We want to sell a swerve drive wheel module to school and club robotics teams: one unit per corner of the robot, which drives its wheel and also steers it, round and round without a stop. The teams run the robots themselves and pay for every repair, so a worn wheel or a dead motor has to come out between matches with the module still on the robot. Plan on 400 a year. It's a middle-priced product: teams compare prices, but they won't forgive breakages.

The robot weighs 70 kg, so each corner carries 172 N, and it gets shoved sideways on carpet. The wheel is 4 inch. Each module uses two motors the teams already own and want back uncut: 12 V brushless, 60 mm across, 58 mm long, 19.05 mm pilot, #10-32 holes on a 2 inch circle, 8 mm keyed shaft 35 mm long, 5,676 rpm free, 2.6 N m stall at 105 A. The drive branch gives 40 A, the steering branch 30 A. Before gear losses I want 8 N m at the wheel and 9 N m in steering, with at least 3.2 m/s and four steering turns a second unloaded. The robot must know the wheel's angle at power-up, to within a degree.

It bolts on top of two frame rails that meet at the corner, 1 inch wide and 2 inch tall, with #10 holes down the middle at 1 inch pitch. Keep the rails at least 35 mm off the floor, the motor tops under 240 mm, and everything rigid within 180 mm of the rails' outer faces. Mass under 2.8 kg with the motors. We're a small CNC shop that cuts its own gears, but all our hobs are metric, and I'll pay for two simple moulds at most.

---

**What the corner has to survive**

Each wheel carries 172 N. With a grippy tread, taken at a friction of 1.1, a sideways skid adds 172 × 1.1 = 189 N, say 190 N, at the floor. Driving at 8 N m pushes with 8 / 0.0508 = 157 N, below the 190 N at which the wheel skids. Turning the wheel on the spot while it is free to roll needs less than 3 N m. Driving at 40 A twists the pod through the double gear by up to 0.99 × 3 = 3 N m more, so about 3 of the 9 N m in steering, before gear losses, are left for quick swings.

**Endless steering means fixed motors**

A drive motor that turns with the wheel would need 40 A slip rings, or a stop. Both motors therefore stand on the frame, and the drive comes down the steering axis through a double gear. No wire crosses a joint. The price is that steering also rolls the wheel: with the drive motor held, one steering turn walks the offset shaft round the 26-tooth gear and turns the wheel 26/18/4 = 0.36 turn. The controller must correct for this.

**Ratios and torque**

Drive: 14 to 42 teeth, 26 to 18, then bevels of 15 to 60, together 8.31 to 1. That gives 5676 / 8.31 = 683 rpm, or 3.6 m/s. At 40 A the motor makes 2.6 × 40/105 = 0.99 N m, so the wheel gets 8.2 N m.

Steering needs about 18 to 1. In one gear stage from a 16-tooth pinion of module 0.7, the large gear would be 288 × 0.7 = 202 mm across, too big for the space. Two stages fit: 16 to 72 teeth, then a toothed belt from 15 to 60. The pod turns at 315 rpm, 5.3 turns a second. At 9 N m the belt pulls 9 / 0.0478 = 188 N. It is set to about 100 N a span, so the slack side just stays tight. An idler on its back keeps six teeth of the small pulley in mesh, and the idler's eccentric post sets the tension.

**Getting the wheel up into the pod**

The pod hangs in one thin four-point bearing, 88.9 × 101.6 × 6.35, which takes weight, side load and tilt together. The robot's weight reaches it through a lip on the base plate, so the five screw heads below only hold the pod against tipping in a skid, and when the robot is lifted. Its open middle lets the wheel rise 3.2 mm above the plate's top, into a pocket under the steering pulley with 1.5 mm to spare. A wheel kept wholly below the pulley would make the module about 11 mm taller.

The tread's middle sits 6.7 mm beside the steering axis. Centred, the bevel gear's seat would lie 27.9 − 17.5 = 10.4 mm from the pinion's axis, less than the pinion's 11.25 mm pitch radius.

A skid puts 190 × 0.092 = 17.5 N m on the joint between forks and pulley. With the fork screws 63 mm apart, that is about 280 N a fork, shared by two 1/4-20 screws. Dowels locate each fork.

**Uncut motor shafts**

The 18-tooth gear on the bevel shaft passes under both motor shafts. With the motors straight on the deck, the 35 mm shafts would reach down to 18.95 mm above the base plate, and that gear's top is at 21.8. So each motor stands 7 mm higher. A turned bush centres it and leads heat to the deck; the bush and two sleeves take the clamp. A printed ASA spacer closes the gap round them and carries nothing.

**Steel where the teeth need it**

At motor stall the first mesh carries 2.6 / 0.00875 = 297 N, the second 7.8 / 0.01625 = 480 N. In the 42-tooth ring the first gives about 80 MPa of tooth bending, and 30 at 40 A. Even doubled by the root's notch, that 30 is far below 7075's fatigue strength, so 7075 will do for bending and saves mass; its wear is to be tested. The second gives about 165 MPa, around 7075's fatigue strength, so that pair is case-hardened steel, as are the motor pinions and bevels. The 26- and 42-tooth gears are separate pieces joined by a hex, which lets the hob run out and the encoder's pod gear slide off.

The hobbed gears use module 1.25 and 0.7 to suit metric hobs; in the drive, profile shift sets the centres. For 400 bevel pairs a year the teeth are cut with a ball mill, so their roots are full rounds that take a 1/16 inch cutter.

**The wheel**

The two moulds go here: a polycarbonate core, and a TPU tread moulded over it. Three ribs on the open side and twelve behind the bevel gear carry the rim in a skid. Their roots have 1.2 mm radii, because polycarbonate cracks at notches. Estimated stress is 35 MPa against a strength of 62, still to be tested. Repeated shoves tire polycarbonate well below that strength, so its fatigue life must be worked out, and the ribs thickened if need be, before the mould is cut. Six screws drive the core as pins in close holes: 21.6 / (6 × 0.0238) = 151 N each at stall. The hub is faced to 35 ± 0.05 mm after moulding, since that width sets the end play between the forks.

**Knowing the angle**

A through-bore absolute encoder sits on the deck, turned 1 to 1 by two printed 34-tooth gears. Their 0.12 mm of backlash on an 18.7 mm radius is 0.37 degree. They carry almost no load, so PETG is enough, and printing frees them from the hobs.

**Plates, posts and bought parts**

Base plate, deck, pulley and forks are milled or turned 6061; at this volume castings would need tooling we don't have. Two thick standoffs with pilots locate the deck, and so the gear centres; two thin ones stand in seats. The teams bring the motors; encoder, belt, bearings and screws are bought. Motor leads rise from the fixed cans, and the encoder's plug enters from above.

**Assembly and pit repairs**

Main bearing, pulley, steering shaft, belt and idler go on the base plate first. Then come the bevel shaft, the double gear on its post, the gear fork, the wheel and the plain fork. The deck comes last, with both motors on it, followed by the encoder.

To change a wheel, lift the robot and turn the pod until the axle bolt's head faces away from the rails, which would block it. Take out the bolt and the plain fork's two screws, and draw that fork down and off; the wheel then slides about 6 mm sideways, clear of the bevel pinion, and comes down with its bevel gear. A motor lifts off after two screws from under the deck, which lie outside the 42-tooth gear. The deck stays put, so the encoder keeps its zero.

**Check against the brief**

- Load of 172 N with side shoves: estimate only; wheel core to be tested.
- Wheel torque 8 N m: met, 8.2 at 40 A before losses.
- Steering torque 9 N m: met before losses at 20.2 A, inside the 30 A branch; the 21 A limit gives 9.4.
- Speeds: met, 3.6 m/s and 5.3 steering turns a second.
- Endless steering: met.
- Angle within 1 degree: backlash takes 0.37; printed tooth error to be tested.
- Rails: met. Nine #10 holes match their 1 inch pitch. Their underside is 41 mm off the floor, and their inner faces stand 58 mm from the steering axis against a wheel sweep of 54.4.
- Motor tops: met, 218 mm. The flexible leads rise higher.
- Footprint: met, 160 mm from the rails' outer faces, at the rim of the steering gear.
- Mass: to be weighed; estimated at 2.25 kg, and the steel gears may bring it to 2.5.
- Uncut motors: met.
- Pit repairs: met by layout; times to be tested.
- Hobs and two moulds: met.
- Price: not costed; bought parts and shop hours must be added up before release.

Gears and belt run open, so they need cleaning and grease on the gears, of a kind that doesn't crack polycarbonate, and they can draw in a student's fingers. That need is missed: the model below has no guard, and one must be added before any module goes to a team. Two covers have to be worked out. One stands on the frame round the belt and the spur gears; it must pass outside the steering gear, which overhangs the base plate by 12 mm, stay within the 180 mm, and open for the key that reaches the motor screws under the deck. The other turns with the pod and keeps fingers out of the bevels, yet lets the wheel slide its 6 mm sideways and come down.

Weak spots not yet settled: the tread is bonded, so a worn one costs a core too, and the buyer has yet to say whether teams will pay that. A belt change needs the deck off, and for that the module must leave the rails, since one of them overlaps the head of a thin standoff's screw by 2 mm; that standoff should move inward. A jammed pod at full stall current would pull about 980 N on the belt, so a card in the box has the team limit its steering controller to 21 A before the first run, and that limit must stay on. It allows 2.6 × 21/105 × 18 = 9.4 N m, which pulls 196 N on the belt, and at 100 N a span the slack side still just stays tight. The belt's rating for 196 N on six teeth must be checked, and the buyer must be asked whether a card is enough or the steering gear needs a slipping clutch.

design.py (build123d, millimetres) builds the pieces and their assembly, and ends with product, the parts list, where each made piece names the folder of its shop programs. Its other words: bodies: what moves as one, the first standing still; joins: how the copies of a body hold; joints: a tree, each at 0 in the pose drawn; couples: gears, screws, belts and cables; cables: drawn only; order: each copy with the way it comes from, and how far; show: about six seconds of the product at work; stands: false if it is held, hung or bolted down; mounted: what a wall, door or bench holds; part_of: the larger machine; in_place: wound, tied or threaded where it sits; carries: the load of its use; yearly: how many are made in a year; spec: the ratings, loads, sizes and flows of such a product; drives: what moves each axis; tolerances: datums, sizes and fits that matter, by piece. Part 1 of 3:

FILE: design.py
"""Coaxial swerve drive corner module: two fixed motors steer and drive one 4 inch wheel."""
import math
from collections import namedtuple

from build123d import *


Thread = namedtuple("Thread", "d pitch drill clear")
Head = namedtuple("Head", "style d height key")
Screw = namedtuple("Screw", "thread head length")
Bearing = namedtuple("Bearing", "bore d width land flange lip hexagon", defaults=(0, 0, False))
Gear = namedtuple("Gear", "teeth module shift width backlash")
Bevel = namedtuple("Bevel", "teeth addendum flank_depth gap")

# ---- Standard parts: UNF and UNC socket screws, ball bearings, 3/8 and 1/2 inch hex
NO10 = Thread(4.826, 0.794, 4.1, 5.1)  # #10-32
QUARTER = Thread(6.35, 1.27, 5.1, 6.6)  # 1/4-20
AXLE_THREAD = Thread(7.938, 1.411, 6.5, 9.525)  # 5/16-18, under a 3/8 shoulder
M3, M4 = Thread(3, 0.5, 2.5, 3.4), Thread(4, 0.7, 3.3, 4.5)
CAP_10, BUTTON_10, FLAT_10 = Head("cap", 7.92, 4.83, 3.97), Head("button", 9.17, 2.57, 3.175), Head("flat", 10.4, 3.2, 3.175)
SINK_ANGLE = 82
THIN_STANDOFF_SCREW = Screw(NO10, BUTTON_10, 57.15)
THICK_STANDOFF_SCREW = Screw(NO10, CAP_10, 60.3)
MOTOR_SCREW = Screw(NO10, BUTTON_10, 19.05)
BEARING_SCREW = Screw(NO10, Head("button", 11.9, 2.9, 3.175), 6.35)  # flanged
WHEEL_SCREW = Screw(NO10, BUTTON_10, 38.1)
IDLER_SCREW = Screw(NO10, BUTTON_10, 15.9)
END_SCREW = Screw(NO10, FLAT_10, 12.7)
FORK_SCREW = Screw(QUARTER, Head("cap", 9.525, 6.35, 4.76), 19.05)
POST_SCREW = Screw(QUARTER, Head("button", 11.1, 3.35, 3.97), 15.9)
SMALL_SCREW = Screw(M3, Head("cap", 5.5, 3, 2.5), 10)
DRAW_SCREW = SMALL_SCREW._replace(length=35)  # through the encoder's shaft
AXLE_BOLT = Screw(AXLE_THREAD, Head("cap", 14.29, 6.35, 4.76), 76.2)
AXLE_SHOULDER, AXLE_SHOULDER_D = 63.5, 9.49
MAIN_BEARING = Bearing(88.9, 101.6, 6.35, 2.35)
POST_BEARING = Bearing(15, 24, 5, 1.45)
FOOT_BEARING = Bearing(8, 16, 5, 1.3)
HEX_BEARING = Bearing(9.525, 22.225, 7.14, 2.3, 24.6, 1.57, True)
STEER_BEARING = Bearing(6.35, 15.875, 4.98, 1.5, 17.53, 1.07)
IDLER_BEARING = Bearing(10, 22, 10, 1.9)
ENCODER_BEARING = Bearing(8, 12, 3.5, 0.55, 13.6, 0.8)
HUB_BEARING = Bearing(9.525, 28.575, 7.94, 2.3, 31.1, 1.6)
GEAR_BEARING = Bearing(9.525, 22.225, 7.14, 2.3, 24.6, 1.57)
SHIELD_RECESS, RING_GAP, RING_EDGE = 0.3, 0.05, 0.25
SEAT_PRESS, SEAT_PLAY, PLASTIC_PRESS, JOURNAL_PRESS, JOURNAL_PLAY = 0.01, 0.01, 0.08, 0.008, 0.02  # N7 and H7 seats; k5 and g6 journals
HEX, ENCODER_HEX, HEX_PLAY, HEX_PILOT, HEX_CORNER = 9.525, 12.7, 0.075, 9.7, 0.6
HEX_ROUND, ENCODER_HEX_ROUND, SLIP = 10.7, 14.3, 0.03  # over the corners of the shafts' hexes; the play of a turned pilot
DOWEL_D, DOWEL_L, DOWEL_DEPTH, DOWEL_PRESS, DOWEL_PLAY = 3, 10, 5, 0.02, 0.03
INSERT_D, INSERT_L, INSERT_BITE = 4, 5, 0.05
SET_SCREW_L, SET_SCREW_TIP, SET_SCREW_KEY = 4, 3.1, 2  # ISO 4026
KEY_W, KEY_L, KEY_SEAT, KEYWAY_TO = 2, 8, 2.8, 5  # DIN 6885
SHIM_D, SHIM_T = 13, 0.5
PUSH_RING_D, PUSH_RING_T = 14, 0.6
CLIP_BORE, CLIP_D, CLIP_T, CLIP_MOUTH, CLIP_GROOVE_W = 8, 16, 1, 7, 1.05  # DIN 6799
EDGE, PLATE_EDGE, QUENCH_GUSSET, DRILL_POINT, PRINT_PLAY = 0.3, 0.4, 0.5, 118, 0.3

# ---- Gearing: 8.31 to 1 on the wheel, 18 to 1 on the steering, 1 to 1 on the encoder
DRIVE_MODULE, STEER_MODULE, PRESSURE = 1.25, 0.7, 20
DRIVE_PINION = Gear(14, DRIVE_MODULE, 0.4, 9.5, 0.1)
DRIVE_GEAR = Gear(42, DRIVE_MODULE, 0.05, 7.5, 0.06)
HUB_GEAR = Gear(26, DRIVE_MODULE, 0.15, 7.5, 0.06)
SHAFT_GEAR = Gear(18, DRIVE_MODULE, 0.2, 7.5, 0.06)
STEER_PINION = Gear(16, STEER_MODULE, 0.4, 8.5, 0.06)
STEER_GEAR = Gear(72, STEER_MODULE, -0.4, 7, 0.08)
ENCODER_GEAR = Gear(34, 1.1, 0, 8, 0.06)
BEVEL_MODULE, BEVEL_FACE = 1.5, 8
BEVEL_PINION = Bevel(15, 0.85, 0.44, 1.57)  # in modules; stub teeth with full round roots, whose gaps take a 1/16 inch cutter
BEVEL_GEAR = Bevel(60, 0.7, 0.67, 1.69)
BELT_TEETH, BELT_PITCH, BELT_W = 68, 5, 9  # HTD 340-5M-9
BELT_LINE, BELT_BACK, BELT_TOOTH_R, BELT_TOOTH_H, BELT_ROOT_R, BELT_PLAY = 0.57, 1.17, 1.49, 2.06, 0.43, 0.02
GROOVE_R, GROOVE_DEPTH, GROOVE_FLARE, GROOVE_TIP_R = 1.62, 2.16, 6, 0.45  # HTD 5M
PULLEY_TEETH, SMALL_PULLEY_TEETH, BELT_CENTRES = 60, 15, 64.3
IDLER_PIVOT_R, IDLER_ANGLE, IDLER_THROW, IDLER_SET = 61.5, 59.7, 1.2, 121  # on the belt's back: it wraps six teeth of the small pulley, and its eccentric takes up 2 mm of belt

# ---- Levels, measured up from the top of the base plate
WHEEL_D, AXLE_DROP, PLATE_T, PLATE_GAP, SPACER_T = 101.6, 47.6, 6.35, 47.6, 7
AXLE_Z = WHEEL_D / 2
BASE_Z = AXLE_Z + AXLE_DROP
DECK_H = PLATE_GAP + PLATE_T
MOTOR_H = DECK_H + SPACER_T
BELT_H, PULLEY_H, HUB_GEAR_H, ENCODER_GEAR_H, DRIVE_GEAR_H = 2.9, 13.5, 14.3, 27.3, 36.8
STEER_GEAR_H, STEER_PINION_H, DRIVE_PINION_H, IDLER_H = 26.7, 26, 35.8, 1.9

# ---- Base plate
BASE_LONG, BASE_SHORT, BASE_POINT_R, BASE_SIDE_R, BASE_ARC_R = 76.2, 64, 1, 12.7, 67
LIP_H, LIP_BORE, LIP_D, IDLER_LOBE_R, IDLER_LOBE_FILLET = 1.3, 97.8, 106, 9.5, 7
BEARING_SCREW_R, BEARING_SCREW_ANGLES = 55.7, (38, 100, 180, -100, -38)  # from the diagonal, clear of frame tubes, standoffs and idler
THIN_SINK_D, THIN_SINK, THIN_SEAT_D = 9.5, 2.6, 8.05  # the thin standoffs stand in seats, and their screws run up into the deck
RAIL_INSET, RAIL_PITCH, RAIL_HOLES = 5.5, 25.4, 5  # #10 bolts down the middle of 1 inch frame tubes, which lie under the plate, clear of the wheel's sweep

# ---- Motor deck: u runs along the base plate's diagonal, v across it
DIAGONAL = 45
MOTOR_U, THICK_U, THICK_V, THIN_ANGLE = -4, 52.4, 21.4, 135
THIN_D, THICK_D = 7.94, 9.525
FAR_THIN_AT = (-24.5, 54)  # the far thin standoff stands on a lobe, clear of the belt
PILOT_D, PILOT_PLAY, PILOT_L, PILOT_DEPTH, PILOT_EDGE = 7, 0.05, 1, 1.2, 0.2  # the thick standoffs locate the deck, and so the gears' centres
DECK_MOTOR_R, DECK_LOBE_R, DECK_FILLET, DECK_RIM = 29.5, 5.5, 3.5, 5
DECK_BEARING_R, DECK_CENTRE_D, DECK_BORE, ENCODER_BOSS_R = 14.5, 16, 24, 8.5
BUSH_D, BUSH_LIP_D, BUSH_LIP = 28, 14.5, 0.85  # the bush centres a motor in the deck and leads its heat there; its lip keeps the steering pinion captive
SLEEVE_D, SLEEVE_EDGE, SPACER_FLOAT = 7, 0.1, 0.2  # bush and sleeves take the screws' clamp, and the printed spacer lies free between them
WINDOW_LEFT, WINDOW_RIGHT, WINDOW_V, SIDE_WINDOW_LEFT, SIDE_WINDOW_V = 23, 46, 20.5, 26.5, 23

# ---- Motor: CIM-pattern face with #10-32 holes on a 2 inch circle
MOTOR_D, MOTOR_TOP_D, MOTOR_L, MOTOR_FOOT, MOTOR_EDGE_R = 60, 57.5, 58.3, 11, 0.8
MOTOR_PILOT_D, MOTOR_PILOT_H, MOTOR_CIRCLE, MOTOR_HOLES, MOTOR_HOLE_DEPTH = 19.05, 3.5, 50.8, 4, 10
MOTOR_SHAFT_D, MOTOR_SHAFT_L, MOTOR_KEYWAY_L, MOTOR_COLLAR_D = 8, 35, 28, 11
LEAD_ANGLE, BOOT_R, BOOT_W, BOOT_H, LEAD_PITCH, LEAD_D, SENSOR_D = 24, 31.5, 18, 8, 4.2, 3.8, 3.4
MOTOR_HOLE_TURN, BARE_D, BARE_L = 45, 2.3, 6  # the holes' angle from the leads; the leads' stripped ends
SEAM_ANGLE, SEAM_W, SEAM_DEPTH, SEAM_L = -44, 2.4, 0.6, 45
CAN_WALL, STATOR_TUBE_D, STATOR_D, STATOR_YOKE_D, STATOR_Z, STATOR_L = 1, 19, 44, 24, 19, 26
SLOTS, TOOTH_W, SHOE_T, SHOE_GAP, COIL_T, COIL_L = 12, 3, 1.5, 2, 1.6, 7
POLES, MAGNET_T, MAGNET_W, AIR_GAP, BELL_D, BELL_TOP, BELL_T = 14, 2.5, 8, 0.5, 53, 54, 3
HALL_D, HALL_Z, BOARD_T, HALL_CHIP = 46, 12.5, 1.2, (1.5, 4, 3)
PLUG_W, PLUG_T, PLUG_L, PLUG_RIM, PLUG_WAYS, PLUG_PITCH = 13.8, 4.5, 6.9, 0.6, 6, 2  # JST PH

# ---- Encoder
ENCODER_TURN, ENCODER_R, ENCODER_LIFT, ENCODER_T, ENCODER_WALL = -16, 15.5, 4, 14, 1.5
ENCODER_HOLES, ENCODER_EAR_R, ENCODER_EAR_T, ENCODER_POCKET_D = 47.6, 3.8, 4, 6.2
ENCODER_NOSE = [(12, -11), (23, -11), (28, -15.5), (35.5, -1.5), (18, 8), (12, 8)]
ENCODER_NOSE_R, ENCODER_ROTOR_D, ENCODER_ROTOR_PROUD = 2.5, 19, 0.5
MAGNET_RING_D, MAGNET_RING_T = 23, 2.5
SOCKET_R, SOCKET_WALL, SOCKET_GRIP = 17, 1, 0.04  # top entry, so that the plug comes out between the motors
ENCODER_SHOULDER_D, ENCODER_GRIP, DRAW_HOLE_D = 9.8, 0.02, 3.2  # the large hex is a push fit in the encoder's rotor
GEAR_HEX, GEAR_HEX_ROUND, GEAR_SOCKET, GEAR_HEX_ROOM = 6.35, 7.1, 8, 0.4  # the small hex drops into its printed gear, and its end is drawn against the gear's insert
CRUSH_R, CRUSH_L, CRUSH_LEAD, CRUSH_PITCH = 0.8, 3.5, 1, 2  # a pair of crush ribs on every other flat centres and clocks it over the last of that way
ENCODER_HUB_D, ENCODER_HUB_NOSE, ENCODER_FLOAT = 13, 1.5, 0.4
WASHER_D, WASHER_T, COLLAR_T, END_PLAY = 16, 3.5, 1.5, 0.2
WASHER_SINK_D, WASHER_SINK = 16.6, 1.5  # in the shaft gear, which passes under both motor shafts
POD_GEAR_BORE, SKIRT_BORE, SKIRT_D, SKIRT_H = 30.2, 37, 42, 9
POD_SEAT_D, POD_SEAT_DEPTH, POD_PILOT_PLAY = 40, 1.5, 0.1  # the pod gear's pilot in the pulley
POD_BOSS_D, POD_BOSS_R, POD_BOSS_H, POD_BOSSES, POD_BOSS_ANGLE = 8, 22.8, 6, 3, 30
POD_GEAR_WINDOWS = [(27.6, 9.3), (18, 12.8)]  # diameter and height, round the shaft gear and its washer

# ---- Steering pulley and the gears that it carries
PULLEY_D, PULLEY_FLANGE_T, RECESS_IN_R, RECESS_OUT_R, RECESS_DEPTH, RECESS_FILLET = 99.6, 1.3, 27.5, 43, 2, 2.286
POCKET_H, POCKET_D, POCKET_NEAR, POCKET_FAR, POCKET_R, PINION_POCKET_D = 4.7, 82, -26.5, 19.5, 7, 28
SIDE_POCKET_R, SIDE_POCKET_W, SIDE_POCKET_H, SIDE_POCKET_ANGLES = 34, 13, 9, (-34, 20)  # lightening
POST_BOSS_D, POST_SEAT_H, POST_HEAD_T, POST_HOLLOW = 17.8, 11, 1.5, (10, 15)
POST_SCREW_SINK, POD_SCREW_SINK = (11.5, 3.6), (6.5, 3.2)  # diameter and depth
HUB_TUBE_D, HUB_SEAT_D, HUB_SEAT_L = 29.2, 24, 4.5  # hub and ring are two pieces, so that the hob runs out and the pod gear comes off
HUB_HEX, HUB_HEX_PILOT, HUB_HEX_ROUND = 20.64, 20.8, 23.1  # the ring drives the hub by a 13/16 inch hex, and the post's bearings keep them together
RING_SPIGOT_L, RING_BORE, RING_RELIEF_D, SEAT_SPARE, POST_SPACER_D = 12, 17.6, 20, 0.1, 17
RING_DISH_IN_D, RING_DISH_OUT_D, RING_DISH = 30, 45, 4.5  # in its underside
GEAR_HUB_D, HUB_GUSSET, BEVEL_COLLAR_D, PINION_HUB_D, PINION_SPACER_D = 14, 1, 13, 16, 11
NECK_D, NECK_L, KEY_HUB_D = 9.8, 9, 12.5  # the steering pinion's hub stands clear of the hob and of the 42-tooth gear
SET_HUB_D, SET_HUB_L, SET_SCREW_H, NOSE_GAP, CHIP_HOLE_D = 16.5, 7, 26, 1.45, 3  # its set screw bears on the key; the blind keyway ends in a cross hole
STEER_BODY_D, SMALL_PULLEY_H, SMALL_PULLEY_TOP, STEER_DISH_D, STEER_DISH = 12.5, 2.7, 13, 44, 4
BELT_FLANGE_D, BELT_FLANGE_T, BELT_FLANGE_BOSS = 26.2, 1, 9
IDLER_FOOT_D, IDLER_JOURNAL_L, IDLER_HEX, IDLER_HEX_ROUND, IDLER_HEX_L = 13, 12.5, 8, 9, 5

# ---- Forks and wheel; y is measured from the steering axis
FORK_TIP_R, FORK_ANGLE, PLAIN_FORK_OUT, PLAIN_FORK_T, FORK_BOSS_D = 7.5, 35, -39.7, 12.7, 14
FORK_CLIP_R, FORK_SEAT, FORK_SINK_D, FORK_FILLET = 47.8, 32, 10.2, 3.5
PLAIN_FORK_WINDOW, GEAR_FORK_WINDOW = (13, 10, 34), (15, 8, 27)  # half width, bottom and top
GEAR_FORK_OUT, GEAR_FORK_IN, GEAR_FORK_LAND, LAND_R, NOTCH_W = 38.1, 21.5, 18.4, 36, 27
PLAIN_FORK_SCREW, PLAIN_FORK_DOWEL = (20, -33.35), (10, -33.35)
GEAR_FORK_SCREW, GEAR_FORK_DOWEL = (22, 30), (29, 25.5)
WHEEL_Y, WHEEL_W, WHEEL_HUB_W, WHEEL_TURN, WEB_T, WEB_FILLET, DRAFT = -6.7, 25.4, 35, 3, 2.5, 1.3, 1
RIM_R, RIM_IN_R, DRUM_R, DRUM_IN_R, HUB_R, BOSS_R = 43.7, 41.5, 28.4, 26, 17.2, 4.2  # at the web
WHEEL_CIRCLE, WHEEL_BOLTS, BOSS_DROP, RIBS, RIB_T, RIB_H, TIE_T = 47.6, 6, 1.5, 3, 2.2, 11.3, 1.8
RIB_ROOT, RIB_SWEEP, RIB_RISE = 1.2, 7, 4.5  # each rib has round roots and sweeps up into the drum, since PC cracks at a notch
BACK_RIBS = 12  # behind the bevel gear; they carry the rim in a sideways skid
BLOCKS, BLOCK_H, NOTCH_WIDE, NOTCH_NARROW, NOTCH_TURN = 18, 2.2, 10, 6, 13
HUB_W_BAND = 0.05  # plus or minus; the hub is faced to width, since it seats the bevel gear and sets the wheel's end play between the forks
SCREW_BOSS_W, WHEEL_HOLE_D, SPIGOT_MOUTH = 10.4, 4.9, 0.7  # six screws stand in the bevel gear, and drive the wheel as pins in close holes
WHEEL_SPACER_D, CENTRING_D, CENTRING_T, SPACER_MOUTH = 13.5, 27.8, 2.5, 0.6  # a collar keeps the wheel's spacer in line while the axle is out
CROWN_WEB, CROWN_SPIGOT, CROWN_BACK_R, CROWN_RIM, CROWN_HOLE_D = 4, 3.3, 28.5, 3.7, 15


# ---- Sizes that follow from these
def polar(r, angle, centre=(0, 0)):
    return centre[0] + r * math.cos(math.radians(angle)), centre[1] + r * math.sin(math.radians(angle))


def bearing_of(a, b):
    return math.degrees(math.atan2(b[1] - a[1], b[0] - a[0]))


def tan(angle):
    return math.tan(math.radians(angle))


def centres(a, b):
    return a.module * ((a.teeth + b.teeth) / 2 + a.shift + b.shift)


def tip_d(gear):
    return gear.module * (gear.teeth + 2 + 2 * gear.shift)


def seat_d(bearing):
    return bearing.d - SEAT_PRESS


def slip_d(bearing):
    return bearing.d + SEAT_PLAY


def acos(cosine):
    return math.degrees(math.acos(cosine))


def on_base(point):
    """A place on the deck, in the base plate's axes."""
    return polar(math.hypot(*point), bearing_of((0, 0), point) + DIAGONAL)


def pair(x, y):
    return [(-x, y), (x, y)]


MOTOR_R = centres(DRIVE_PINION, DRIVE_GEAR)
MOTOR_ANGLE = acos(MOTOR_U / MOTOR_R)
DRIVE_AT, STEER_AT = polar(MOTOR_R, -MOTOR_ANGLE), polar(MOTOR_R, MOTOR_ANGLE)
MOTORS = [(DRIVE_AT, -1), (STEER_AT, 1)]
THIN_AT = [polar(MOTOR_CIRCLE / 2, -THIN_ANGLE, DRIVE_AT), FAR_THIN_AT]
MOTOR_SCREW_ANGLE = LEAD_ANGLE - MOTOR_HOLE_TURN  # both screws of a motor lie outside the 42-tooth gear, where a key reaches them
MOTOR_SCREW_AT = [polar(way * MOTOR_CIRCLE / 2, side * MOTOR_SCREW_ANGLE, at) for at, side in MOTORS for way in (1, -1)]
THICK_AT = [(THICK_U, side * THICK_V) for _, side in MOTORS]
SHAFT_ANGLE = MOTOR_ANGLE - acos((BELT_CENTRES**2 + MOTOR_R**2 - centres(STEER_PINION, STEER_GEAR) ** 2) / (2 * BELT_CENTRES * MOTOR_R))
SHAFT_AT = polar(BELT_CENTRES, SHAFT_ANGLE)
IDLER_PIVOT = polar(IDLER_PIVOT_R, IDLER_ANGLE)
IDLER_AT = polar(IDLER_THROW, IDLER_SET, IDLER_PIVOT)
ENCODER_AT = (centres(ENCODER_GEAR, ENCODER_GEAR), 0)
ENCODER_SCREW_AT = [polar(side * ENCODER_HOLES / 2, ENCODER_TURN, ENCODER_AT) for side in (-1, 1)]
MOTOR_BEARING_Z = (1 - MOTOR_PILOT_H, STATOR_Z + STATOR_L - FOOT_BEARING.width)
STEER_KEY_H = MOTOR_H - MOTOR_SHAFT_L + MOTOR_KEYWAY_L - KEY_L
BEVEL_Y = centres(HUB_GEAR, SHAFT_GEAR)
BEARING_SCREW_AT = [polar(BEARING_SCREW_R, DIAGONAL + angle) for angle in BEARING_SCREW_ANGLES]
RAIL_LINE = RAIL_INSET - BASE_LONG
RAIL_AT = [(RAIL_LINE + k * RAIL_PITCH, RAIL_LINE) for k in range(RAIL_HOLES)] + [(RAIL_LINE, RAIL_LINE + k * RAIL_PITCH) for k in range(1, RAIL_HOLES)]
POD_SCREW_AT = [polar(POD_BOSS_R, POD_BOSS_ANGLE + k * 360 / POD_BOSSES) for k in range(POD_BOSSES)]
FORK_SCREW_AT = pair(*PLAIN_FORK_SCREW) + pair(*GEAR_FORK_SCREW)
DOWEL_AT = pair(*PLAIN_FORK_DOWEL) + pair(*GEAR_FORK_DOWEL)
WHEEL_BOLT_AT = [polar(WHEEL_CIRCLE / 2, (k + 0.5) * 360 / WHEEL_BOLTS) for k in range(WHEEL_BOLTS)]
CROWN_HOLE_AT = [polar(WHEEL_CIRCLE / 2, k * 360 / WHEEL_BOLTS) for k in range(WHEEL_BOLTS)]

PULLEY_R, SMALL_PULLEY_R = (teeth * BELT_PITCH / (2 * math.pi) for teeth in (PULLEY_TEETH, SMALL_PULLEY_TEETH))
IDLER_R = IDLER_BEARING.d / 2 + BELT_BACK
# The angles, about their pulleys, at which the belt's three spans touch
FREE_SPAN = SHAFT_ANGLE + acos((PULLEY_R - SMALL_PULLEY_R) / BELT_CENTRES)
PULLEY_SPAN = bearing_of((0, 0), IDLER_AT) - acos((PULLEY_R + IDLER_R) / math.hypot(*IDLER_AT))
SHAFT_SPAN = bearing_of(SHAFT_AT, IDLER_AT) + acos((SMALL_PULLEY_R + IDLER_R) / math.dist(SHAFT_AT, IDLER_AT))
GROOVE_TURN = FREE_SPAN + DIAGONAL

CONE_LENGTH = BEVEL_MODULE * math.hypot(BEVEL_PINION.teeth, BEVEL_GEAR.teeth) / 2
TOE = 1 - BEVEL_FACE / CONE_LENGTH
HUB_NEAR_Y, HUB_FAR_Y = WHEEL_Y - WHEEL_HUB_W / 2, WHEEL_Y + WHEEL_HUB_W / 2
WHEEL_BORE = HUB_BEARING.d - PLASTIC_PRESS
SPIGOT_FIT = WHEEL_BORE - SLIP
CROWN_BACK = BEVEL_Y - HUB_FAR_Y
CROWN_FLOOR = CROWN_BACK - CROWN_WEB
HUB_BEARING_Y = HUB_NEAR_Y - HUB_BEARING.lip
PLAIN_BOSS_Y = HUB_BEARING_Y - END_PLAY
GEAR_BOSS_Y = HUB_FAR_Y + CROWN_WEB + GEAR_BEARING.lip
WHEEL_SPACER_Y = HUB_BEARING_Y + HUB_BEARING.width
FORK_TOP = AXLE_DROP - PLATE_T
HEX_BEARING_H = POCKET_H - HEX_BEARING.lip
SHAFT_GEAR_H = HEX_BEARING_H + HEX_BEARING.width
SHAFT_GEAR_TOP = HUB_GEAR_H + SHAFT_GEAR.width
WASHER_H = SHAFT_GEAR_TOP - WASHER_SINK
HUB_L = DRIVE_GEAR_H - HUB_GEAR_H
DOUBLE_GEAR_L = HUB_L + DRIVE_GEAR.width
DECK_BEARING_H = PLATE_GAP - HEX_BEARING.lip
ENCODER_BEARING_H = PLATE_GAP - ENCODER_BEARING.lip, DECK_H + ENCODER_BEARING.lip
ENCODER_GEAR_L = ENCODER_BEARING_H[0] - ENCODER_FLOAT - ENCODER_GEAR_H
ENCODER_SHAFT_H = ENCODER_GEAR_H + ENCODER_GEAR_L - GEAR_SOCKET
ENCODER_ROTOR_H = DECK_H + ENCODER_LIFT - ENCODER_ROTOR_PROUD
ENCODER_ROTOR_L = ENCODER_T - ENCODER_LIFT + 2 * ENCODER_ROTOR_PROUD
END_THREAD = END_SCREW.length - WASHER_T + 1.5
POST_THREAD = POST_SCREW.length - (POST_SEAT_H - POCKET_H - POST_SCREW_SINK[1]) + 2
FORK_THREAD = FORK_SCREW.length - (FORK_TOP - FORK_SEAT) + 2
IDLER_THREAD = IDLER_SCREW.length - PLATE_T + 1.5


def cone_point(bevel, height, scale=1.0):
    """(radius, distance from the apex) on a bevel's back cone, so many mm above its pitch cone."""
    sine = bevel.teeth * BEVEL_MODULE / 2 / CONE_LENGTH
    cosine = math.sqrt(1 - sine * sine)
    return scale * (CONE_LENGTH * sine + height * cosine), scale * (CONE_LENGTH * cosine - height * sine)


PINION_TOE = cone_point(BEVEL_PINION, BEVEL_PINION.addendum * BEVEL_MODULE, TOE)[1]
PINION_TOP = AXLE_DROP + HEX_BEARING_H - COLLAR_T
FOOT_H = PINION_TOE - SHIM_T - FOOT_BEARING.width  # the pressed inner ring holds shim and pinion against the shaft's collar
FOOT_SEAT = FOOT_H - END_PLAY


# ---- Sections of the round pieces, as (radius, z) from the bottom up
def stepped(z, *rounds, inside=False, edge=EDGE):
    """Rounds (diameter, z of its top) stacked from z, with every outer corner chamfered."""
    way, points = -1 if inside else 1, []
    for k, (d, top) in enumerate(rounds):
        for level, other, toward in ((z, k - 1, 1), (top, k + 1, -1)):
            step = way * (d - rounds[other][0]) / 2 if 0 <= other < len(rounds) else math.inf
            c = min(edge, step / 2)
            points += [(d / 2 - way * c, level), (d / 2, level + toward * c)][::toward] if c > 0 else [(d / 2, level)]
        z = top
    return points


def bored(z, *rounds, edge=EDGE):
    return stepped(z, *rounds, inside=True, edge=edge)


def toothed(gear, z, top):
    """A gear's rim, whose corners stay sharp for the hob."""
    return [(tip_d(gear) / 2, z), (tip_d(gear) / 2, top)]


SMALL_PULLEY_D = 2 * (SMALL_PULLEY_R - BELT_LINE)
STEER_SHAFT_H = STEER_BEARING.lip - STEER_BEARING.width
THIN_STANDOFF = stepped(-PILOT_DEPTH, (THIN_D, PLATE_GAP)), bored(-PILOT_DEPTH, (NO10.clear, PLATE_GAP))
THICK_STANDOFF = (
    stepped(-PILOT_L, (PILOT_D - PILOT_PLAY, 0), (THICK_D, PLATE_GAP), (PILOT_D - PILOT_PLAY, PLATE_GAP + PILOT_L), edge=PILOT_EDGE),
    bored(-PILOT_L, (NO10.clear, PLATE_GAP + PILOT_L), edge=PILOT_EDGE),
)
MOTOR_BUSH = stepped(-PLATE_T, (DECK_BORE - SLIP, 0), (BUSH_D, SPACER_T)), bored(-PLATE_T, (BUSH_LIP_D, BUSH_LIP - PLATE_T), (MOTOR_PILOT_D + SLIP, SPACER_T))
SPACER_SLEEVE = stepped(0, (SLEEVE_D, SPACER_T), edge=SLEEVE_EDGE), bored(0, (NO10.clear, SPACER_T), edge=SLEEVE_EDGE)
PINION_SPACER_L = MOTOR_H - MOTOR_PILOT_H - DRIVE_PINION_H - DRIVE_PINION.width
PINION_SPACER = stepped(0, (PINION_SPACER_D, PINION_SPACER_L)), bored(0, (MOTOR_SHAFT_D + 0.2, PINION_SPACER_L))
WHEEL_SPACER_L = GEAR_BOSS_Y - GEAR_BEARING.width - WHEEL_SPACER_Y
WHEEL_SPACER = (
    stepped(0, (WHEEL_SPACER_D, (WHEEL_SPACER_L - CENTRING_T) / 2), (CENTRING_D, (WHEEL_SPACER_L + CENTRING_T) / 2), (WHEEL_SPACER_D, WHEEL_SPACER_L)),
    bored(0, (HUB_BEARING.bore + 0.175, WHEEL_SPACER_L), edge=SPACER_MOUTH),
)
END_WASHER = stepped(0, (WASHER_D, WASHER_T)), [(NO10.clear / 2, 0), (NO10.clear / 2, WASHER_T - (FLAT_10.d - NO10.clear) / 2 / tan(SINK_ANGLE / 2)), (FLAT_10.d / 2, WASHER_T)]
BELT_FLANGE_L = SMALL_PULLEY_H - STEER_BEARING.lip
BELT_FLANGE = stepped(0, (BELT_FLANGE_BOSS, BELT_FLANGE_L - BELT_FLANGE_T), (BELT_FLANGE_D, BELT_FLANGE_L), edge=0), bored(0, (STEER_BEARING.bore + 0.15, BELT_FLANGE_L))
IDLER_POST_L, CLIP_H = IDLER_H + IDLER_JOURNAL_L + IDLER_HEX_L, IDLER_H + IDLER_BEARING.width
IDLER_POST = stepped(0, (IDLER_FOOT_D, IDLER_H), (IDLER_BEARING.bore + JOURNAL_PRESS, IDLER_POST_L - IDLER_HEX_L), (IDLER_HEX_ROUND, IDLER_POST_L)), None
POST_L = HUB_GEAR_H + DOUBLE_GEAR_L - POST_SEAT_H - END_PLAY
POST_SPACER_L = DOUBLE_GEAR_L - 2 * POST_BEARING.width
POST_SPACER = stepped(0, (POST_SPACER_D, POST_SPACER_L), edge=SLEEVE_EDGE), bored(0, (POST_BEARING.bore + 0.2, POST_SPACER_L), edge=SLEEVE_EDGE)
CENTRE_POST = stepped(0, (POST_BEARING.bore - JOURNAL_PLAY, POST_L), (POST_BOSS_D, POST_L + POST_HEAD_T)), None
DRIVE_PINION_BLANK = toothed(DRIVE_PINION, 0, DRIVE_PINION.width), bored(0, (MOTOR_SHAFT_D, DRIVE_PINION.width))
STEER_PINION_L, NECK_TOP = MOTOR_H - MOTOR_PILOT_H - NOSE_GAP - STEER_PINION_H, STEER_PINION.width + NECK_L
SET_HUB_H, KEYWAY_END = STEER_PINION_L - SET_HUB_L, STEER_KEY_H - STEER_PINION_H
CHIP_HOLE_H = KEYWAY_END - EDGE
STEER_PINION_BLANK = (
    toothed(STEER_PINION, 0, STEER_PINION.width)
    + [(NECK_D / 2, STEER_PINION.width), (NECK_D / 2, NECK_TOP - QUENCH_GUSSET), (NECK_D / 2 + QUENCH_GUSSET, NECK_TOP), (KEY_HUB_D / 2, NECK_TOP)]
    + [(KEY_HUB_D / 2, SET_HUB_H - QUENCH_GUSSET), (KEY_HUB_D / 2 + QUENCH_GUSSET, SET_HUB_H), (SET_HUB_D / 2, SET_HUB_H)]
    + stepped(SET_HUB_H, (SET_HUB_D, STEER_PINION_L))[2:],
    bored(0, (MOTOR_SHAFT_D, STEER_PINION_L)),
)
RING_HEX_TOP, RING_SEAT = END_PLAY - HUB_SEAT_L, DRIVE_GEAR.width - POST_BEARING.width - SEAT_SPARE
DRIVE_GEAR_BLANK = (
    stepped(-RING_SPIGOT_L, (HUB_HEX_ROUND, RING_HEX_TOP), (HUB_SEAT_D - SLIP, 0))[:-2] + [((HUB_SEAT_D - SLIP) / 2, 0)] + toothed(DRIVE_GEAR, 0, DRIVE_GEAR.width),
    bored(-RING_SPIGOT_L, (RING_BORE, RING_SEAT - 1), (RING_RELIEF_D, RING_SEAT), (seat_d(POST_BEARING), DRIVE_GEAR.width)),
)
HUB_BLANK = (
    toothed(HUB_GEAR, 0, HUB_GEAR.width) + [(HUB_TUBE_D / 2, HUB_GEAR.width)] + stepped(HUB_GEAR.width, (HUB_TUBE_D, HUB_L))[2:],
    bored(0, (seat_d(POST_BEARING), POST_BEARING.width), (HUB_HEX_PILOT, HUB_L - HUB_SEAT_L), (HUB_SEAT_D, HUB_L)),
)
SHAFT_GEAR_L, SHAFT_HUB_L, SHAFT_HEX_L = (h - SHAFT_GEAR_H for h in (SHAFT_GEAR_TOP, HUB_GEAR_H, WASHER_H))
SHAFT_GEAR_BLANK = (
    stepped(0, (GEAR_HUB_D, SHAFT_GEAR_L))[:2] + [(GEAR_HUB_D / 2, SHAFT_HUB_L - HUB_GUSSET), (GEAR_HUB_D / 2 + HUB_GUSSET, SHAFT_HUB_L)] + toothed(SHAFT_GEAR, SHAFT_HUB_L, SHAFT_GEAR_L),
    bored(0, (HEX_PILOT, SHAFT_HEX_L), edge=0.8) + [(WASHER_SINK_D / 2 - QUENCH_GUSSET, SHAFT_HEX_L), (WASHER_SINK_D / 2, SHAFT_HEX_L + QUENCH_GUSSET)] + bored(0, (WASHER_SINK_D, SHAFT_GEAR_L))[2:],
)
STEER_GEAR_L = DECK_BEARING_H - STEER_GEAR_H - END_PLAY
STEER_GEAR_BLANK = (
    toothed(STEER_GEAR, 0, STEER_GEAR.width) + [(GEAR_HUB_D / 2, STEER_GEAR.width)] + stepped(0, (GEAR_HUB_D, STEER_GEAR_L))[2:],
    [(STEER_DISH_D / 2, 0), (STEER_DISH_D / 2 - 1, STEER_DISH)] + bored(STEER_DISH, (HEX_PILOT, STEER_GEAR_L), edge=0.8),
)
STEER_HEX_H, STEER_SHAFT_TOP = STEER_GEAR_H + STEER_DISH, DECK_BEARING_H + HEX_BEARING.width
STEER_SHAFT = stepped(STEER_SHAFT_H, (STEER_BEARING.bore + JOURNAL_PRESS, SMALL_PULLEY_H), (SMALL_PULLEY_D, SMALL_PULLEY_TOP), (STEER_BODY_D, STEER_HEX_H), (HEX_ROUND, STEER_SHAFT_TOP)), None
BEVEL_SHAFT_TOP = AXLE_DROP + WASHER_H - END_PLAY
BEVEL_SHAFT = stepped(FOOT_H, (FOOT_BEARING.bore + JOURNAL_PRESS, PINION_TOE + END_PLAY), (HEX_ROUND, PINION_TOP), (BEVEL_COLLAR_D, PINION_TOP + COLLAR_T), (HEX_ROUND, BEVEL_SHAFT_TOP)), None
GEAR_HEX_L, ENCODER_SHOULDER, ENCODER_SEAT = (h - ENCODER_SHAFT_H for h in (*ENCODER_BEARING_H, ENCODER_ROTOR_H))
ENCODER_SHAFT_L = ENCODER_SEAT + ENCODER_ROTOR_L
ENCODER_SHAFT = (
    stepped(0, (GEAR_HEX_ROUND, GEAR_HEX_L), (ENCODER_BEARING.bore - JOURNAL_PLAY, ENCODER_SHOULDER), (ENCODER_SHOULDER_D, ENCODER_SEAT), (ENCODER_HEX_ROUND, ENCODER_SHAFT_L)),
    bored(0, (DRAW_HOLE_D, ENCODER_SHAFT_L), edge=0),
)
PULLEY_BLANK = stepped(-PLATE_T, (MAIN_BEARING.bore + SEAT_PRESS, 0), (2 * (PULLEY_R - BELT_LINE), PULLEY_H - PULLEY_FLANGE_T), (PULLEY_D, PULLEY_H), (POST_BOSS_D, HUB_GEAR_H)), None
PINION_BLANK = (
    [cone_point(BEVEL_PINION, BEVEL_PINION.addendum * BEVEL_MODULE, k) for k in (TOE, 1)]
    + [(PINION_HUB_D / 2, cone_point(BEVEL_PINION, -2.2 * BEVEL_MODULE)[1])]
    + stepped(0, (PINION_HUB_D, PINION_TOP))[2:],
    bored(PINION_TOE, (HEX_PILOT, PINION_TOP), edge=0.8),
)
CROWN_END = CROWN_BACK + CROWN_SPIGOT
CROWN_TOE = cone_point(BEVEL_GEAR, BEVEL_GEAR.addendum * BEVEL_MODULE, TOE)
CROWN_HEEL = cone_point(BEVEL_GEAR, -CROWN_RIM)
CROWN_BLANK = (
    [CROWN_TOE, cone_point(BEVEL_GEAR, BEVEL_GEAR.addendum * BEVEL_MODULE), CROWN_HEEL]
    + [(CROWN_BACK_R, CROWN_BACK), (SPIGOT_FIT / 2 + QUENCH_GUSSET, CROWN_BACK), (SPIGOT_FIT / 2, CROWN_BACK + QUENCH_GUSSET)]
    + stepped(0, (SPIGOT_FIT, CROWN_END))[2:],
    [(CROWN_TOE[0] - (CROWN_FLOOR - CROWN_TOE[1]) * BEVEL_PINION.teeth / BEVEL_GEAR.teeth, CROWN_FLOOR)] + bored(CROWN_FLOOR, (seat_d(GEAR_BEARING), CROWN_END)),
)


# ---- Sketches and cutters that several pieces share
def half_section(outer, inner=None):
    inner = inner or [(0, outer[0][1]), (0, outer[-1][1])]
    return Plane.XZ * Face(Wire.make_polygon([*outer, *reversed(inner)]))


def drill_depth(thread, depth):
    return depth + 2 * thread.pitch


def blind_hole(d, depth, mouth=None):
    """A drilled hole from z = 0 down, with the drill's point; mouth: the rounds that stand above it."""
    with BuildPart(mode=Mode.PRIVATE) as hole:
        revolve(half_section([(0, -depth - d / 2 / tan(DRILL_POINT / 2)), (d / 2, -depth), *(mouth or [(d / 2, -EDGE), (d / 2 + EDGE, 0)])], [(0, 0)]), Axis.Z)
    return hole.part


def tapped_hole(thread, depth):
    return blind_hole(thread.drill, drill_depth(thread, depth), [(thread.drill / 2, -depth), (thread.d / 2, -depth), (thread.d / 2, 0)])


def through_hole(z, *rounds, edge=EDGE):
    with BuildPart(mode=Mode.PRIVATE) as hole:
        revolve(half_section(bored(z, *rounds, edge=edge)), Axis.Z)
    return hole.part


def hexagon(across):
    with BuildSketch(mode=Mode.PRIVATE) as sketch:
        RegularPolygon(across / 2, 6, major_radius=False)
    return sketch.sketch


def hex_bore(across=HEX):
    with BuildSketch(mode=Mode.PRIVATE) as bore:
        add(hexagon(across))
        fillet(bore.vertices(), HEX_CORNER)
    return bore.sketch


def hex_flats(across, z, play=HEX_PLAY):
    """What is milled off a round to leave a hex for a bore of that size."""
    with BuildSketch(mode=Mode.PRIVATE) as sketch:
        Circle(across)
        RegularPolygon((across - play) / 2, 6, major_radius=False, mode=Mode.SUBTRACT)
    return Pos(0, 0, z) * sketch.sketch


def involute(radius, base):
    angle = math.acos(min(base / radius, 1))
    return math.tan(angle) - angle


def tooth_gaps(gear, z=0):
    """The gaps of an involute spur gear, with a tooth on +x."""
    m, pitch = gear.module, gear.teeth * gear.module / 2
    base, root, tip = pitch * math.cos(math.radians(PRESSURE)), pitch - m * (1.25 - gear.shift), tip_d(gear) / 2 + 0.2 * m
    gap = m * (math.pi / 2 - 2 * gear.shift * tan(PRESSURE)) + gear.backlash
    half = lambda r: math.degrees(gap / (2 * pitch) - involute(pitch, base) + involute(r, base))
    start = max(base, root + 0.25 * m)
    flank = [(r, half(r)) for r in (start + (tip - start) * (k / 5) ** 1.5 for k in range(6))]
    with BuildSketch(mode=Mode.PRIVATE) as one:
        with BuildLine():
            left, right = (Spline([polar(r, side * a) for r, a in flank]) for side in (1, -1))
            corner = 0.55 * flank[0][1]
            ThreePointArc(polar(root, -corner), (root, 0), polar(root, corner))
            for side, edge in ((1, left), (-1, right)):
                Bezier(polar(root, side * corner), polar(root, side * 0.95 * flank[0][1]), edge @ 0)
            ThreePointArc(left @ 1, (tip, 0), right @ 1)
        make_face()
    return Sketch([Pos(0, 0, z) * Rot(0, 0, (k + 0.5) * 360 / gear.teeth) * one.face() for k in range(gear.teeth)])


def bevel_flank(bevel, count=6):
    """One flank of the gap about +x, from its foot to beyond the tip, on the plane that touches the back cone: (height, half width)."""
    m, (radius, distance) = BEVEL_MODULE, cone_point(bevel, 0)
    cosine = distance / CONE_LENGTH
    pitch = radius / cosine
    base, start, tip = pitch * math.cos(math.radians(PRESSURE)), pitch - bevel.flank_depth * m, pitch + (bevel.addendum + 0.15) * m
    points = []
    along, up = Vector(radius, 0, distance).normalized(), Vector(distance, 0, -radius).normalized()
    for k in range(count):
        r = start + (tip - start) * (k / (count - 1)) ** 1.3
        angle = (bevel.gap * m / (2 * pitch) - involute(pitch, base) + involute(r, base)) / cosine
        rho, z = cone_point(bevel, r - pitch)
        spot = Vector(rho * math.cos(angle), rho * math.sin(angle), z)
        spot *= CONE_LENGTH / spot.dot(along)
        points.append((spot.dot(up), spot.Y))
    return points


def bevel_section(bevel):
    """The gap between two teeth of a straight bevel, at the heel: involute flanks and a full round root."""
    radius, distance = cone_point(bevel, 0)
    with BuildSketch(mode=Mode.PRIVATE) as gap:
        with BuildLine():
            left, right = (Spline([(h, side * w) for h, w in bevel_flank(bevel)]) for side in (1, -1))
            TangentArc(left @ 0, right @ 0, tangent=-(left % 0))
            Line(left @ 1, right @ 1)
        make_face()
    return Plane((radius, 0, distance), (distance, 0, -radius), (radius, 0, distance)) * gap.face()


def bevel_gap(bevel):
    """All its lines run to the apex."""
    section = bevel_section(bevel)
    return Solid.make_loft([section.scale(k, about=(0, 0, 0)).outer_wire() for k in (TOE - 0.04, 1.02)], ruled=True)


def groove_centres(radius):
    """Of the HTD groove on +x, in a pulley of that pitch radius: the centres of its floor and of one rounded tip."""
    rim = radius - BELT_LINE
    floor = rim - GROOVE_DEPTH + GROOVE_R
    lean = math.asin((GROOVE_R + GROOVE_TIP_R - floor * math.sin(math.radians(GROOVE_FLARE))) / (rim - GROOVE_TIP_R))
    return (floor, 0), polar(rim - GROOVE_TIP_R, GROOVE_FLARE + math.degrees(lean))


def belt_grooves(radius, teeth, z, turn=0):
    """HTD 5M grooves round a pulley of that pitch radius."""
    floor, tip = groove_centres(radius)
    out = bearing_of((0, 0), tip)
    foot, waist, lip, clear = polar(GROOVE_R, 90 + GROOVE_FLARE, floor), polar(GROOVE_TIP_R, GROOVE_FLARE - 90, tip), polar(GROOVE_TIP_R, out, tip), polar(radius + 1, out)
    with BuildSketch(mode=Mode.PRIVATE) as one:
        with BuildLine():
            ThreePointArc(foot, polar(GROOVE_R, 180, floor), (foot[0], -foot[1]))
            side = [Line(foot, waist), TangentArc(waist, lip, tangent=polar(1, GROOVE_FLARE)), Polyline(lip, clear, (clear[0], 0))]
            mirror(side, Plane.XZ)
        make_face()
    return Sketch([Pos(0, 0, z) * Rot(0, 0, turn + k * 360 / teeth) * one.face() for k in range(teeth)])


def round_corners(sketch, radius, where):
    fillet([v for v in sketch.vertices() if where(v)], radius)


# ---- Fixed pieces
def base_outline():
    with BuildSketch(mode=Mode.PRIVATE) as outline:
        Polygon((-BASE_LONG, -BASE_LONG), (BASE_SHORT, -BASE_LONG), (BASE_SHORT, BASE_SHORT), (-BASE_LONG, BASE_SHORT), align=None)
        for x, y, radius in ((-BASE_LONG, -BASE_LONG, BASE_POINT_R), (BASE_SHORT, -BASE_LONG, BASE_SIDE_R), (-BASE_LONG, BASE_SHORT, BASE_SIDE_R), (BASE_SHORT, BASE_SHORT, BASE_ARC_R)):
            fillet(outline.vertices().sort_by_distance((x, y, 0))[0], radius)
        with Locations(on_base(IDLER_PIVOT)):
            Circle(IDLER_LOBE_R)
        round_corners(outline, IDLER_LOBE_FILLET, lambda v: abs(v.Y - BASE_SHORT) < 0.01 and math.dist((v.X, v.Y), on_base(IDLER_PIVOT)) < IDLER_LOBE_R + 0.01)
    return outline.sketch


def lip_outline():
    with BuildSketch(mode=Mode.PRIVATE) as lip:
        Circle(LIP_D / 2)
        with Locations(*map(on_base, THICK_AT)):
            Circle((THICK_D + PRINT_PLAY) / 2, mode=Mode.SUBTRACT)
    return lip.sketch


def make_base_plate():
    with BuildPart() as plate:
        extrude(base_outline(), -PLATE_T, dir=(0, 0, 1))
        chamfer(plate.edges().filter_by(Axis.Z, reverse=True), PLATE_EDGE)
        extrude(lip_outline(), LIP_H, dir=(0, 0, 1))
        add(through_hole(-PLATE_T, (seat_d(MAIN_BEARING), 0), (LIP_BORE, LIP_H)), mode=Mode.SUBTRACT)
        with Locations(on_base(SHAFT_AT)):
            add(through_hole(-PLATE_T, (slip_d(STEER_BEARING), 0)), mode=Mode.SUBTRACT)
        with Locations(*RAIL_AT, *map(on_base, THIN_AT), on_base(IDLER_PIVOT)):
            Hole(NO10.clear / 2)
        with Locations(*BEARING_SCREW_AT, *map(on_base, THICK_AT)):
            Hole(NO10.d / 2)
        for places, d in ((THICK_AT, PILOT_D), (THIN_AT, THIN_SEAT_D)):
            with Locations(*map(on_base, places)):
                Cylinder(d / 2, 2 * PILOT_DEPTH, mode=Mode.SUBTRACT)
        with Locations(*[(*on_base(at), -PLATE_T) for at in THIN_AT]):
            Cylinder(THIN_SINK_D / 2, 2 * THIN_SINK, mode=Mode.SUBTRACT)
    return plate.part


def deck_outline():
    """Two round ends under the motors, joined by tangents to the lobes of the thick standoffs."""
    lean = bearing_of(STEER_AT, THICK_AT[1]) + acos((DECK_MOTOR_R - DECK_LOBE_R) / math.dist(STEER_AT, THICK_AT[1]))
    half = [(MOTOR_U - DECK_MOTOR_R, STEER_AT[1]), STEER_AT, polar(DECK_MOTOR_R, lean, STEER_AT), polar(DECK_LOBE_R, lean, THICK_AT[1]), THICK_AT[1], (THICK_U + DECK_LOBE_R, THICK_V)]
    with BuildSketch(mode=Mode.PRIVATE) as outline:
        Polygon(*[(u, -v) for u, v in half], *reversed(half), align=None)
        with Locations(DRIVE_AT, STEER_AT):
            Circle(DECK_MOTOR_R)
        with Locations(*THICK_AT, FAR_THIN_AT, ENCODER_SCREW_AT[1]):
            Circle(DECK_LOBE_R)
        with Locations(SHAFT_AT):
            Circle(DECK_BEARING_R)
        for at, radius in ((SHAFT_AT, DECK_BEARING_R), (FAR_THIN_AT, DECK_LOBE_R), (ENCODER_SCREW_AT[1], DECK_LOBE_R)):
            round_corners(outline, DECK_FILLET, lambda v: abs(math.dist((v.X, v.Y), at) - radius) < 0.01 and abs(v.Y - at[1]) > 0.01)
    return outline.sketch, lean


def deck_windows():
    lean = deck_outline()[1]
    reach = DECK_MOTOR_R - DECK_RIM
    rim_v = lambda u: STEER_AT[1] + (reach - (u - MOTOR_U) * math.cos(math.radians(lean))) / math.sin(math.radians(lean))
    rim_u = MOTOR_U + (reach - (SIDE_WINDOW_V - STEER_AT[1]) * math.sin(math.radians(lean))) / math.cos(math.radians(lean))
    side = [(SIDE_WINDOW_LEFT, SIDE_WINDOW_V), (rim_u, SIDE_WINDOW_V), (SIDE_WINDOW_LEFT, rim_v(SIDE_WINDOW_LEFT))]
    with BuildSketch(mode=Mode.PRIVATE) as windows:
        Polygon(*side, align=None)
        Polygon(*[(u, -v) for u, v in reversed(side)], align=None)
        with Locations(((WINDOW_LEFT + WINDOW_RIGHT) / 2, 0)):
            Rectangle(WINDOW_RIGHT - WINDOW_LEFT, 2 * WINDOW_V)
        with Locations((WINDOW_RIGHT, 0)):
            SlotCenterToCenter(2 * (WINDOW_RIGHT - ENCODER_AT[0]), 2 * ENCODER_BOSS_R, mode=Mode.SUBTRACT)
        round_corners(windows, DECK_FILLET, lambda v: math.dist((v.X, v.Y), ENCODER_AT) > ENCODER_BOSS_R + 0.01)
    return windows.sketch

def make_motor_plate():
    with BuildPart() as plate:
        extrude(deck_outline()[0], PLATE_T, dir=(0, 0, 1))
        chamfer(plate.edges().filter_by(Axis.Z, reverse=True), PLATE_EDGE)
        extrude(deck_windows(), PLATE_T, dir=(0, 0, 1), mode=Mode.SUBTRACT)
        for places, d in (([DRIVE_AT, STEER_AT], DECK_BORE), ([SHAFT_AT], seat_d(HEX_BEARING)), ([ENCODER_AT], seat_d(ENCODER_BEARING)), ([(0, 0)], DECK_CENTRE_D)):
            with Locations(*places):
                add(through_hole(0, (d, PLATE_T)), mode=Mode.SUBTRACT)
        with Locations(*THICK_AT, *MOTOR_SCREW_AT):
            Hole(NO10.clear / 2)
        with Locations(*THIN_AT):
            Hole(NO10.d / 2)
        with Locations(*THICK_AT):
            Cylinder(PILOT_D / 2, 2 * PILOT_DEPTH, mode=Mode.SUBTRACT)
        with Locations(*ENCODER_SCREW_AT):
            Hole(M3.d / 2)
    return plate.part


def turned(section):
    with BuildPart() as piece:
        revolve(half_section(*section), Axis.Z)
    return piece.part


def make_thin_standoff():
    return turned(THIN_STANDOFF)


def make_thick_standoff():
    return turned(THICK_STANDOFF)


def make_motor_spacer():
    height = SPACER_T - SPACER_FLOAT
    with BuildPart() as spacer:
        revolve(half_section(stepped(0, (MOTOR_D, height), edge=0), bored(0, (BUSH_D + PRINT_PLAY, height))), Axis.Z)
        with PolarLocations(MOTOR_CIRCLE / 2, 2):
            Hole((SLEEVE_D + PRINT_PLAY) / 2)
    return spacer.part


def make_motor_bush():
    return turned(MOTOR_BUSH)


def make_spacer_sleeve():
    return turned(SPACER_SLEEVE)


# ---- Steering train
def make_steering_pinion():
    with BuildPart() as pinion:
        revolve(half_section(*STEER_PINION_BLANK), Axis.Z)
        extrude(tooth_gaps(STEER_PINION), STEER_PINION.width, dir=(0, 0, 1), mode=Mode.SUBTRACT)
        with BuildSketch(Plane.XY.offset(KEYWAY_END)):
            Rectangle(KEYWAY_TO, KEY_W, align=(Align.MIN, Align.CENTER))
        extrude(amount=STEER_PINION_L - KEYWAY_END, mode=Mode.SUBTRACT)
        with BuildSketch(Plane.YZ):
            for height, d in ((SET_SCREW_H, M4.d), (CHIP_HOLE_H, CHIP_HOLE_D)):
                with Locations((0, height)):
                    Circle(d / 2)
        extrude(amount=SET_HUB_D, mode=Mode.SUBTRACT)
    return pinion.part


def make_steering_gear():
    with BuildPart() as gear:
        revolve(half_section(*STEER_GEAR_BLANK), Axis.Z)
        extrude(hex_bore(), STEER_GEAR_L, mode=Mode.SUBTRACT)
        extrude(tooth_gaps(STEER_GEAR), STEER_GEAR.width, dir=(0, 0, 1), mode=Mode.SUBTRACT)
    return gear.part


def make_steering_shaft():
    with BuildPart() as shaft:
        revolve(half_section(*STEER_SHAFT), Axis.Z)
        extrude(belt_grooves(SMALL_PULLEY_R, SMALL_PULLEY_TEETH, SMALL_PULLEY_H), SMALL_PULLEY_TOP - SMALL_PULLEY_H, dir=(0, 0, 1), mode=Mode.SUBTRACT)
        extrude(hex_flats(HEX, STEER_HEX_H), STEER_SHAFT_TOP - STEER_HEX_H, dir=(0, 0, 1), mode=Mode.SUBTRACT)
    return shaft.part


def make_belt_flange():
    return turned(BELT_FLANGE)


def make_idler_post():
    """An eccentric: turned by its hex, it swings about the screw in its foot, which then clamps it."""
    with BuildPart() as post:
        revolve(half_section(*IDLER_POST), Axis.Z)
        with BuildSketch(Plane.XY.offset(CLIP_H)):
            Circle(CLIP_D / 2)
            Circle(CLIP_BORE / 2, mode=Mode.SUBTRACT)
        extrude(amount=CLIP_GROOVE_W, mode=Mode.SUBTRACT)
        extrude(hex_flats(IDLER_HEX, IDLER_POST_L), IDLER_HEX_L, dir=(0, 0, -1), mode=Mode.SUBTRACT)
        with Locations((-IDLER_THROW, 0)):
            add(tapped_hole(NO10, IDLER_THREAD), rotation=(180, 0, 0), mode=Mode.SUBTRACT)
    return post.part


def pulley_pocket():
    """Room in the pulley's underside for the wheel, the bevel gear and its pinion."""
    with BuildSketch(mode=Mode.PRIVATE) as pocket:
        Circle(POCKET_D / 2)
        with Locations((0, (POCKET_NEAR + POCKET_FAR) / 2)):
            Rectangle(2 * POCKET_D, POCKET_FAR - POCKET_NEAR, mode=Mode.INTERSECT)
        round_corners(pocket, POCKET_R, lambda v: abs(v.Y) > 0.01)
        with Locations((0, BEVEL_Y)):
            Circle(PINION_POCKET_D / 2)
    return pocket.sketch


def side_pockets():
    first, last = SIDE_POCKET_ANGLES
    with BuildSketch(mode=Mode.PRIVATE) as pockets:
        with BuildLine(mode=Mode.PRIVATE) as middle:
            CenterArc((0, 0), SIDE_POCKET_R, first, last - first)
        SlotArc(middle.edge(), SIDE_POCKET_W)
        mirror(about=Plane.YZ)
    return pockets.sketch


def recess_section():
    """The ring recess on top of the pulley, with the corner radius of a bull-nose cutter."""
    run = math.sqrt(RECESS_DEPTH * (2 * RECESS_FILLET - RECESS_DEPTH))
    floor = PULLEY_H - RECESS_DEPTH
    with BuildSketch(Plane.XZ, mode=Mode.PRIVATE) as recess:
        with BuildLine():
            Line((RECESS_IN_R + run, floor), (RECESS_OUT_R - run, floor))
            TangentArc((RECESS_OUT_R - run, floor), (RECESS_OUT_R, PULLEY_H), tangent=(1, 0))
            Line((RECESS_OUT_R, PULLEY_H), (RECESS_IN_R, PULLEY_H))
            TangentArc((RECESS_IN_R + run, floor), (RECESS_IN_R, PULLEY_H), tangent=(-1, 0))
        make_face()
    return recess.sketch


def make_steering_pulley():
    under = Plane((0, 0, -PLATE_T), (1, 0, 0), (0, 0, -1))
    with BuildPart() as pulley:
        revolve(half_section(*PULLEY_BLANK), Axis.Z)
        revolve(recess_section(), Axis.Z, mode=Mode.SUBTRACT)
        with BuildSketch(Plane.XY.offset(PULLEY_H)):
            Circle(POD_SEAT_D / 2)
            Circle(POST_BOSS_D / 2, mode=Mode.SUBTRACT)
        extrude(amount=-POD_SEAT_DEPTH, mode=Mode.SUBTRACT)
        extrude(belt_grooves(PULLEY_R, PULLEY_TEETH, 0, GROOVE_TURN), PULLEY_H - PULLEY_FLANGE_T, dir=(0, 0, 1), mode=Mode.SUBTRACT)
        extrude(Pos(0, 0, -PLATE_T) * pulley_pocket(), PLATE_T + POCKET_H, dir=(0, 0, 1), mode=Mode.SUBTRACT)
        extrude(side_pockets(), SIDE_POCKET_H, dir=(0, 0, 1), mode=Mode.SUBTRACT)
        with Locations((0, BEVEL_Y)):
            add(through_hole(POCKET_H, (seat_d(HEX_BEARING), PULLEY_H + 1)), mode=Mode.SUBTRACT)
        add(through_hole(POCKET_H, (POST_SCREW_SINK[0], POCKET_H + POST_SCREW_SINK[1]), (QUARTER.clear, POST_SEAT_H), edge=0), mode=Mode.SUBTRACT)
        revolve(half_section([(POST_BEARING.bore / 2, POST_SEAT_H)] + bored(POST_SEAT_H, (POST_BEARING.bore, HUB_GEAR_H))[2:]), Axis.Z, mode=Mode.SUBTRACT)
        with Locations(*POD_SCREW_AT):
            add(through_hole(POCKET_H, (POD_SCREW_SINK[0], POCKET_H + POD_SCREW_SINK[1]), (M3.clear, PULLEY_H), edge=0), mode=Mode.SUBTRACT)
        for places, hole in ((FORK_SCREW_AT, tapped_hole(QUARTER, FORK_THREAD)), (DOWEL_AT, blind_hole(DOWEL_D - DOWEL_PRESS, DOWEL_DEPTH + 1))):
            with Locations(*[Pos(x, y) * Location(under) for x, y in places]):
                add(hole, mode=Mode.SUBTRACT)
    return pulley.part


# ---- Drive train
def make_drive_pinion():
    with BuildPart() as pinion:
        revolve(half_section(*DRIVE_PINION_BLANK), Axis.Z)
        with BuildSketch():
            Rectangle(KEYWAY_TO, KEY_W, align=(Align.MIN, Align.CENTER))
        extrude(amount=DRIVE_PINION.width, mode=Mode.SUBTRACT)
        extrude(tooth_gaps(DRIVE_PINION), DRIVE_PINION.width, dir=(0, 0, 1), mode=Mode.SUBTRACT)
    return pinion.part


def make_pinion_spacer():
    return turned(PINION_SPACER)
